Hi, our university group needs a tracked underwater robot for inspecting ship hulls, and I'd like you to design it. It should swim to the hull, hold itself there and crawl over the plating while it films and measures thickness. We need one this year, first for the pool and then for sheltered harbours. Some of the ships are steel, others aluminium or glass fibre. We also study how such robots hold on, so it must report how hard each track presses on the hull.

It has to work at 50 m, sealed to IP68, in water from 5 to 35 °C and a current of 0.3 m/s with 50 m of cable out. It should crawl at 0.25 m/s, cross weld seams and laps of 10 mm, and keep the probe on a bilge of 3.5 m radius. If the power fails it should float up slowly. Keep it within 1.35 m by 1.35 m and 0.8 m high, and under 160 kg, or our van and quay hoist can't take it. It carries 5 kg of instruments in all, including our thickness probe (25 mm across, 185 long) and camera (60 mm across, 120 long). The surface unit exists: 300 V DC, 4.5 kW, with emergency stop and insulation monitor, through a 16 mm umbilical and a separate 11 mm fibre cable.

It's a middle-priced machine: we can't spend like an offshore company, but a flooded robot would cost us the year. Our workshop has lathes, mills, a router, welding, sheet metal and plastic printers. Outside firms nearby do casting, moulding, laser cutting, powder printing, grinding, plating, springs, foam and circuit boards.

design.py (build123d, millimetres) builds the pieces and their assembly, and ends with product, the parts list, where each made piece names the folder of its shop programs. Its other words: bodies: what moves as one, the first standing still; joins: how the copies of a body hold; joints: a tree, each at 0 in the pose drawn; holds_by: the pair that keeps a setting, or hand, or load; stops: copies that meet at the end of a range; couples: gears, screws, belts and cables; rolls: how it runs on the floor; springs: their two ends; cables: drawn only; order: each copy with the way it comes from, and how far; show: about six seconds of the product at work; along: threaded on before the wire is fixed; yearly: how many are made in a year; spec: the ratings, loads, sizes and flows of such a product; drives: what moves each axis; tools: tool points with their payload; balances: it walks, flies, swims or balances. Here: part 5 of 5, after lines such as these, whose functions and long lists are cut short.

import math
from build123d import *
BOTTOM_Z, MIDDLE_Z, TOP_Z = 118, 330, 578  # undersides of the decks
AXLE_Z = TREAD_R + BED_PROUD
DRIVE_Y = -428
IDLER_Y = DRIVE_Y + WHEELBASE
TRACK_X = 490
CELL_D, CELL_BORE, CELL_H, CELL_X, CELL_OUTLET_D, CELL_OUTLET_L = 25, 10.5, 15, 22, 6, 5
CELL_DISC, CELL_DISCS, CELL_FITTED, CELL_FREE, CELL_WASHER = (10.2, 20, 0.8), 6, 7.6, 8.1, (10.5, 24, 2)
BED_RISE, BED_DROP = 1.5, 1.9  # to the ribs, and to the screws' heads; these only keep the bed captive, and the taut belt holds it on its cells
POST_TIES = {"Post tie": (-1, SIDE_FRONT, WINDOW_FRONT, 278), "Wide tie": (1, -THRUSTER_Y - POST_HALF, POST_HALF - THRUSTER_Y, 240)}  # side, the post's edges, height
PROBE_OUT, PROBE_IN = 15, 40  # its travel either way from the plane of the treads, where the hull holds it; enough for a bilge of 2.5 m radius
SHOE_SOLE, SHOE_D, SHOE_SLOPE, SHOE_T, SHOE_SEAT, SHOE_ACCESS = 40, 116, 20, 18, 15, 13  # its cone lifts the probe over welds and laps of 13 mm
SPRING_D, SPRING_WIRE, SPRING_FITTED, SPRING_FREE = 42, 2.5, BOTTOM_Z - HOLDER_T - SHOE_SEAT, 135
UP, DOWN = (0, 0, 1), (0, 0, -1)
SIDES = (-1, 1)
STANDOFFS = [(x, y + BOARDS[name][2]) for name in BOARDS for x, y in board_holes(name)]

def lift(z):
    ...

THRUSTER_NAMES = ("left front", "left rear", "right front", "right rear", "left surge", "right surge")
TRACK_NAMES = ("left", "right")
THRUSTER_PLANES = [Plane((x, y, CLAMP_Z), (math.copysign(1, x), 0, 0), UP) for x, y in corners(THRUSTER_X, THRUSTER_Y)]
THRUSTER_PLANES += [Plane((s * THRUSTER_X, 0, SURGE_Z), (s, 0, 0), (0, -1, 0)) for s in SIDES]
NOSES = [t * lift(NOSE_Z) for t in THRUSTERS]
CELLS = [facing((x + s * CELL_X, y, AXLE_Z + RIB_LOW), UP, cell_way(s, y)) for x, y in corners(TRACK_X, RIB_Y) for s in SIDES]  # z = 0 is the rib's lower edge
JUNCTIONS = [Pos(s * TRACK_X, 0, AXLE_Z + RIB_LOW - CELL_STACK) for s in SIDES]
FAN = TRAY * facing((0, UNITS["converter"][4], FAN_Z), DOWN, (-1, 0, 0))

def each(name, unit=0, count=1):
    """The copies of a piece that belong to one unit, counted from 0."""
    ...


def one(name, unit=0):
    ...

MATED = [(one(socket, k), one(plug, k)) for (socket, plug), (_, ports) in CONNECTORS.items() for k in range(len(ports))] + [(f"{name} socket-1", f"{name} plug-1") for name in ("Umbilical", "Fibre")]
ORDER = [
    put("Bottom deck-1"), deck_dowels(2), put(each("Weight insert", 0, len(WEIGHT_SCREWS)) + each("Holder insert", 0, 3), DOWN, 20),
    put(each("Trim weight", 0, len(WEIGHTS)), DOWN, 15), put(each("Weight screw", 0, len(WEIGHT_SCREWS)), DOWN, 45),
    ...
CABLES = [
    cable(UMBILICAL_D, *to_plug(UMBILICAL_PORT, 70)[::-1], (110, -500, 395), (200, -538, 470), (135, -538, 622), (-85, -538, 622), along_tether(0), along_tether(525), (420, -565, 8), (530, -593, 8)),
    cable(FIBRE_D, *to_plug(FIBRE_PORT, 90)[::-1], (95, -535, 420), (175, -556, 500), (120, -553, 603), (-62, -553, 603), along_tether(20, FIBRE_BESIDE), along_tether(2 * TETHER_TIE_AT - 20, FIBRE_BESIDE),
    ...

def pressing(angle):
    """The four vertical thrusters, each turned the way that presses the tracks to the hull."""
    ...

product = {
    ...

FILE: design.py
    "joins": [
        # Each thruster's can is shut in by its waist and its bracket's pin, so that nothing depends on the plastic's grip.
        *[[copy, one("Thruster nose", k), "press"] for k in range(6) for copy in each("Thruster seal", k, 2)],
        *[[one("Bracket pin", k), one("Thruster bracket", k), "press"] for k in range(6)],
        *[[one("Drive pin", k), one("Propeller shaft", k), "press"] for k in range(6)],
        *[[copy, one("Drive head", n), "press"] for n in range(2) for copy in each("Drive seal", n, 2)],
        *[[copy, one("Idler wheel", n), "press"] for n in range(2) for copy in each("Wheel bearing outer", n, 3)[1:]],
        *[[one("Wheel bearing outer", 3 * n), one("Track beam", n), "press"] for n in range(2)],
        *[[copy, "Housing tube-1", "weld"] for copy in each("Housing flange", 0, 2)],
        *[[copy, "Housing tube-1", "glue"] for copy in each("Saddle liner", 0, 2)],
        *[[one("Housing strap", k), one("Saddle liner", k), "clamp"] for k in range(2)],
        *[[copy, "Tray-1", "press"] for copy in each("Standoff", 0, len(STANDOFFS))],  # self-clinching
        *[[plug, socket, "press"] for socket, plug in MATED],  # screwed locking sleeves
        *[[copy, one("Cell junction", n), "press"] for n in range(2) for copy in each("Cell plug", n, 4)],
        *[[one("Motor plug", k), one("Thruster driver", k), "press"] for k in range(6)],  # latched
        *[[one("Drive plug", n), one("Track encoder", n), "press"] for n in range(2)],
        ["Sensor sleeve-1", "Depth sensor-1", "press"],
        *[[copy, held, "tie"] for copy in each("Sensor tie", 0, 2) for held in ("Sensor sleeve-1", "Middle deck-1")],
        *[[one(name), one("Side plate", n), "tie"] for n, name in enumerate(POST_TIES)],
        *[[copy, "Bottom deck-1", "tie"] for copy in each("Bar tie", 0, 3) + ["Short tie-1"]],
        *[[copy, "Top deck-1", "tie"] for copy in each("Umbilical tie", 0, 2)],
        *[[copy, "Camera clamp-1", "clamp"] for copy in ("Camera-1", "Lamp-1", "Lamp-2")],
    ],
    "joints": [
        *[{"name": f"{name} thruster", "type": "hinge", "on": "frame", "moves": f"{name} propeller", "at": list(place.position), "axis": list(plane.z_dir)}
          for name, place, plane in zip(THRUSTER_NAMES, NOSES, THRUSTER_PLANES)],
        *[{"name": f"{name} {joint}", "type": "hinge", "on": "frame", "moves": f"{name} {body}", "at": [s * TRACK_X, y, AXLE_Z], "axis": [-1, 0, 0]}
          for name, s in zip(TRACK_NAMES, SIDES) for joint, body, y in (("track", "drive wheel", DRIVE_Y), ("idler", "idler", IDLER_Y))],
        *[{"name": f"{name} bed", "type": "slide", "on": "frame", "moves": f"{name} load bed", "at": list(place.position), "axis": list(UP), "range": [-BED_DROP, BED_RISE], "holds_by": "load"}
          for name, place in zip(TRACK_NAMES, JUNCTIONS)],
        {"name": "fan", "type": "hinge", "on": "frame", "moves": "fan rotor", "at": list(FAN.position), "axis": list(DOWN)},
        {"name": "probe", "type": "slide", "on": "frame", "moves": "probe", "at": [0, 0, BOTTOM_Z], "axis": list(UP), "range": [-PROBE_OUT, PROBE_IN], "holds_by": "load"},  # it comes right out only when the robot swims
    ],
    "stops": [{"joint": "probe", "at": -PROBE_OUT, "between": ["Probe circlip-1", "Probe holder-1"]}, {"joint": "probe", "at": PROBE_IN, "between": ["Probe circlip-2", "Probe holder-1"]},
              *[{"joint": f"{name} bed", "at": at, "between": [one("Load bed", n), stop]}
                for n, name in enumerate(TRACK_NAMES) for at, stop in ((-BED_DROP, one("Cell screw", 4 * n)), (BED_RISE, one("Track rib", 2 * n)))]],

    "springs": [{"copy": "Probe spring-1", "from": ["probe", [0, 0, SHOE_SEAT]], "to": ["frame", [0, 0, SHOE_SEAT + SPRING_FITTED]]},
                *[{"copy": one("Cell spring", k), "from": [f"{TRACK_NAMES[k // 4]} load bed", list((place * lift(-CELL_H - CELL_FITTED)).position)], "to": ["frame", list((place * lift(-CELL_H)).position)]}
                  for k, place in enumerate(CELLS)]],
    "couples": [{"follows": f"{name} idler", "drive": f"{name} track", "between": [one("Idler wheel", n), one("Drive wheel", n)], "belt": one("Track belt", n)} for n, name in enumerate(TRACK_NAMES)],
    "drives": [
        *[{"joint": f"{name} thruster", "by": [one("Thruster gearhead", k), one("Thruster output", k)], "rated": 2.2, "peak": 3, "speed": 14400, "brake": False} for k, name in enumerate(THRUSTER_NAMES)],
        *[{"joint": f"{name} track", "by": [one("Track gearhead", n), one("Track output", n)], "rated": 40, "peak": 50, "speed": 180, "brake": False} for n, name in enumerate(TRACK_NAMES)],
    ],
    "tools": [{"on": "Bottom deck-1", "at": [0, 0, BOTTOM_Z], "payload_kg": 5}],
    "balances": True,  # it swims
    "rolls": {"along": [0, 1, 0], "wheels": [[f"{name} track", one("Drive wheel", n)] for n, name in enumerate(TRACK_NAMES)]},  # it runs on the belts round these wheels
    "cables": CABLES,
    "order": ORDER,
    "show": [
        {"move": {"left surge thruster": 720, "right surge thruster": -720}, "seconds": 1.5, "steady": True},
        {"move": pressing(720), "seconds": 1.5, "steady": True},
        {"move": {**pressing(1440), "roll": 300, "probe": PROBE_IN - 1}, "seconds": 1.5, "steady": True},
        {"move": {**pressing(2160), "roll": 600, "probe": 0}, "seconds": 1.5, "steady": True},
    ],
    "spec": {"size": [1204, 1188, 692], "grams": 131000, "volts": 300, "watts": 4500, "ip": 68,
             "loads": [{"on": "Thruster can-1", "newtons": 260, "way": list(DOWN), "at": list(NOSES[0].position)}, {"joint": "left front thruster", "newton_metres": 3}, {"joint": "left track", "newton_metres": 50}]},
}
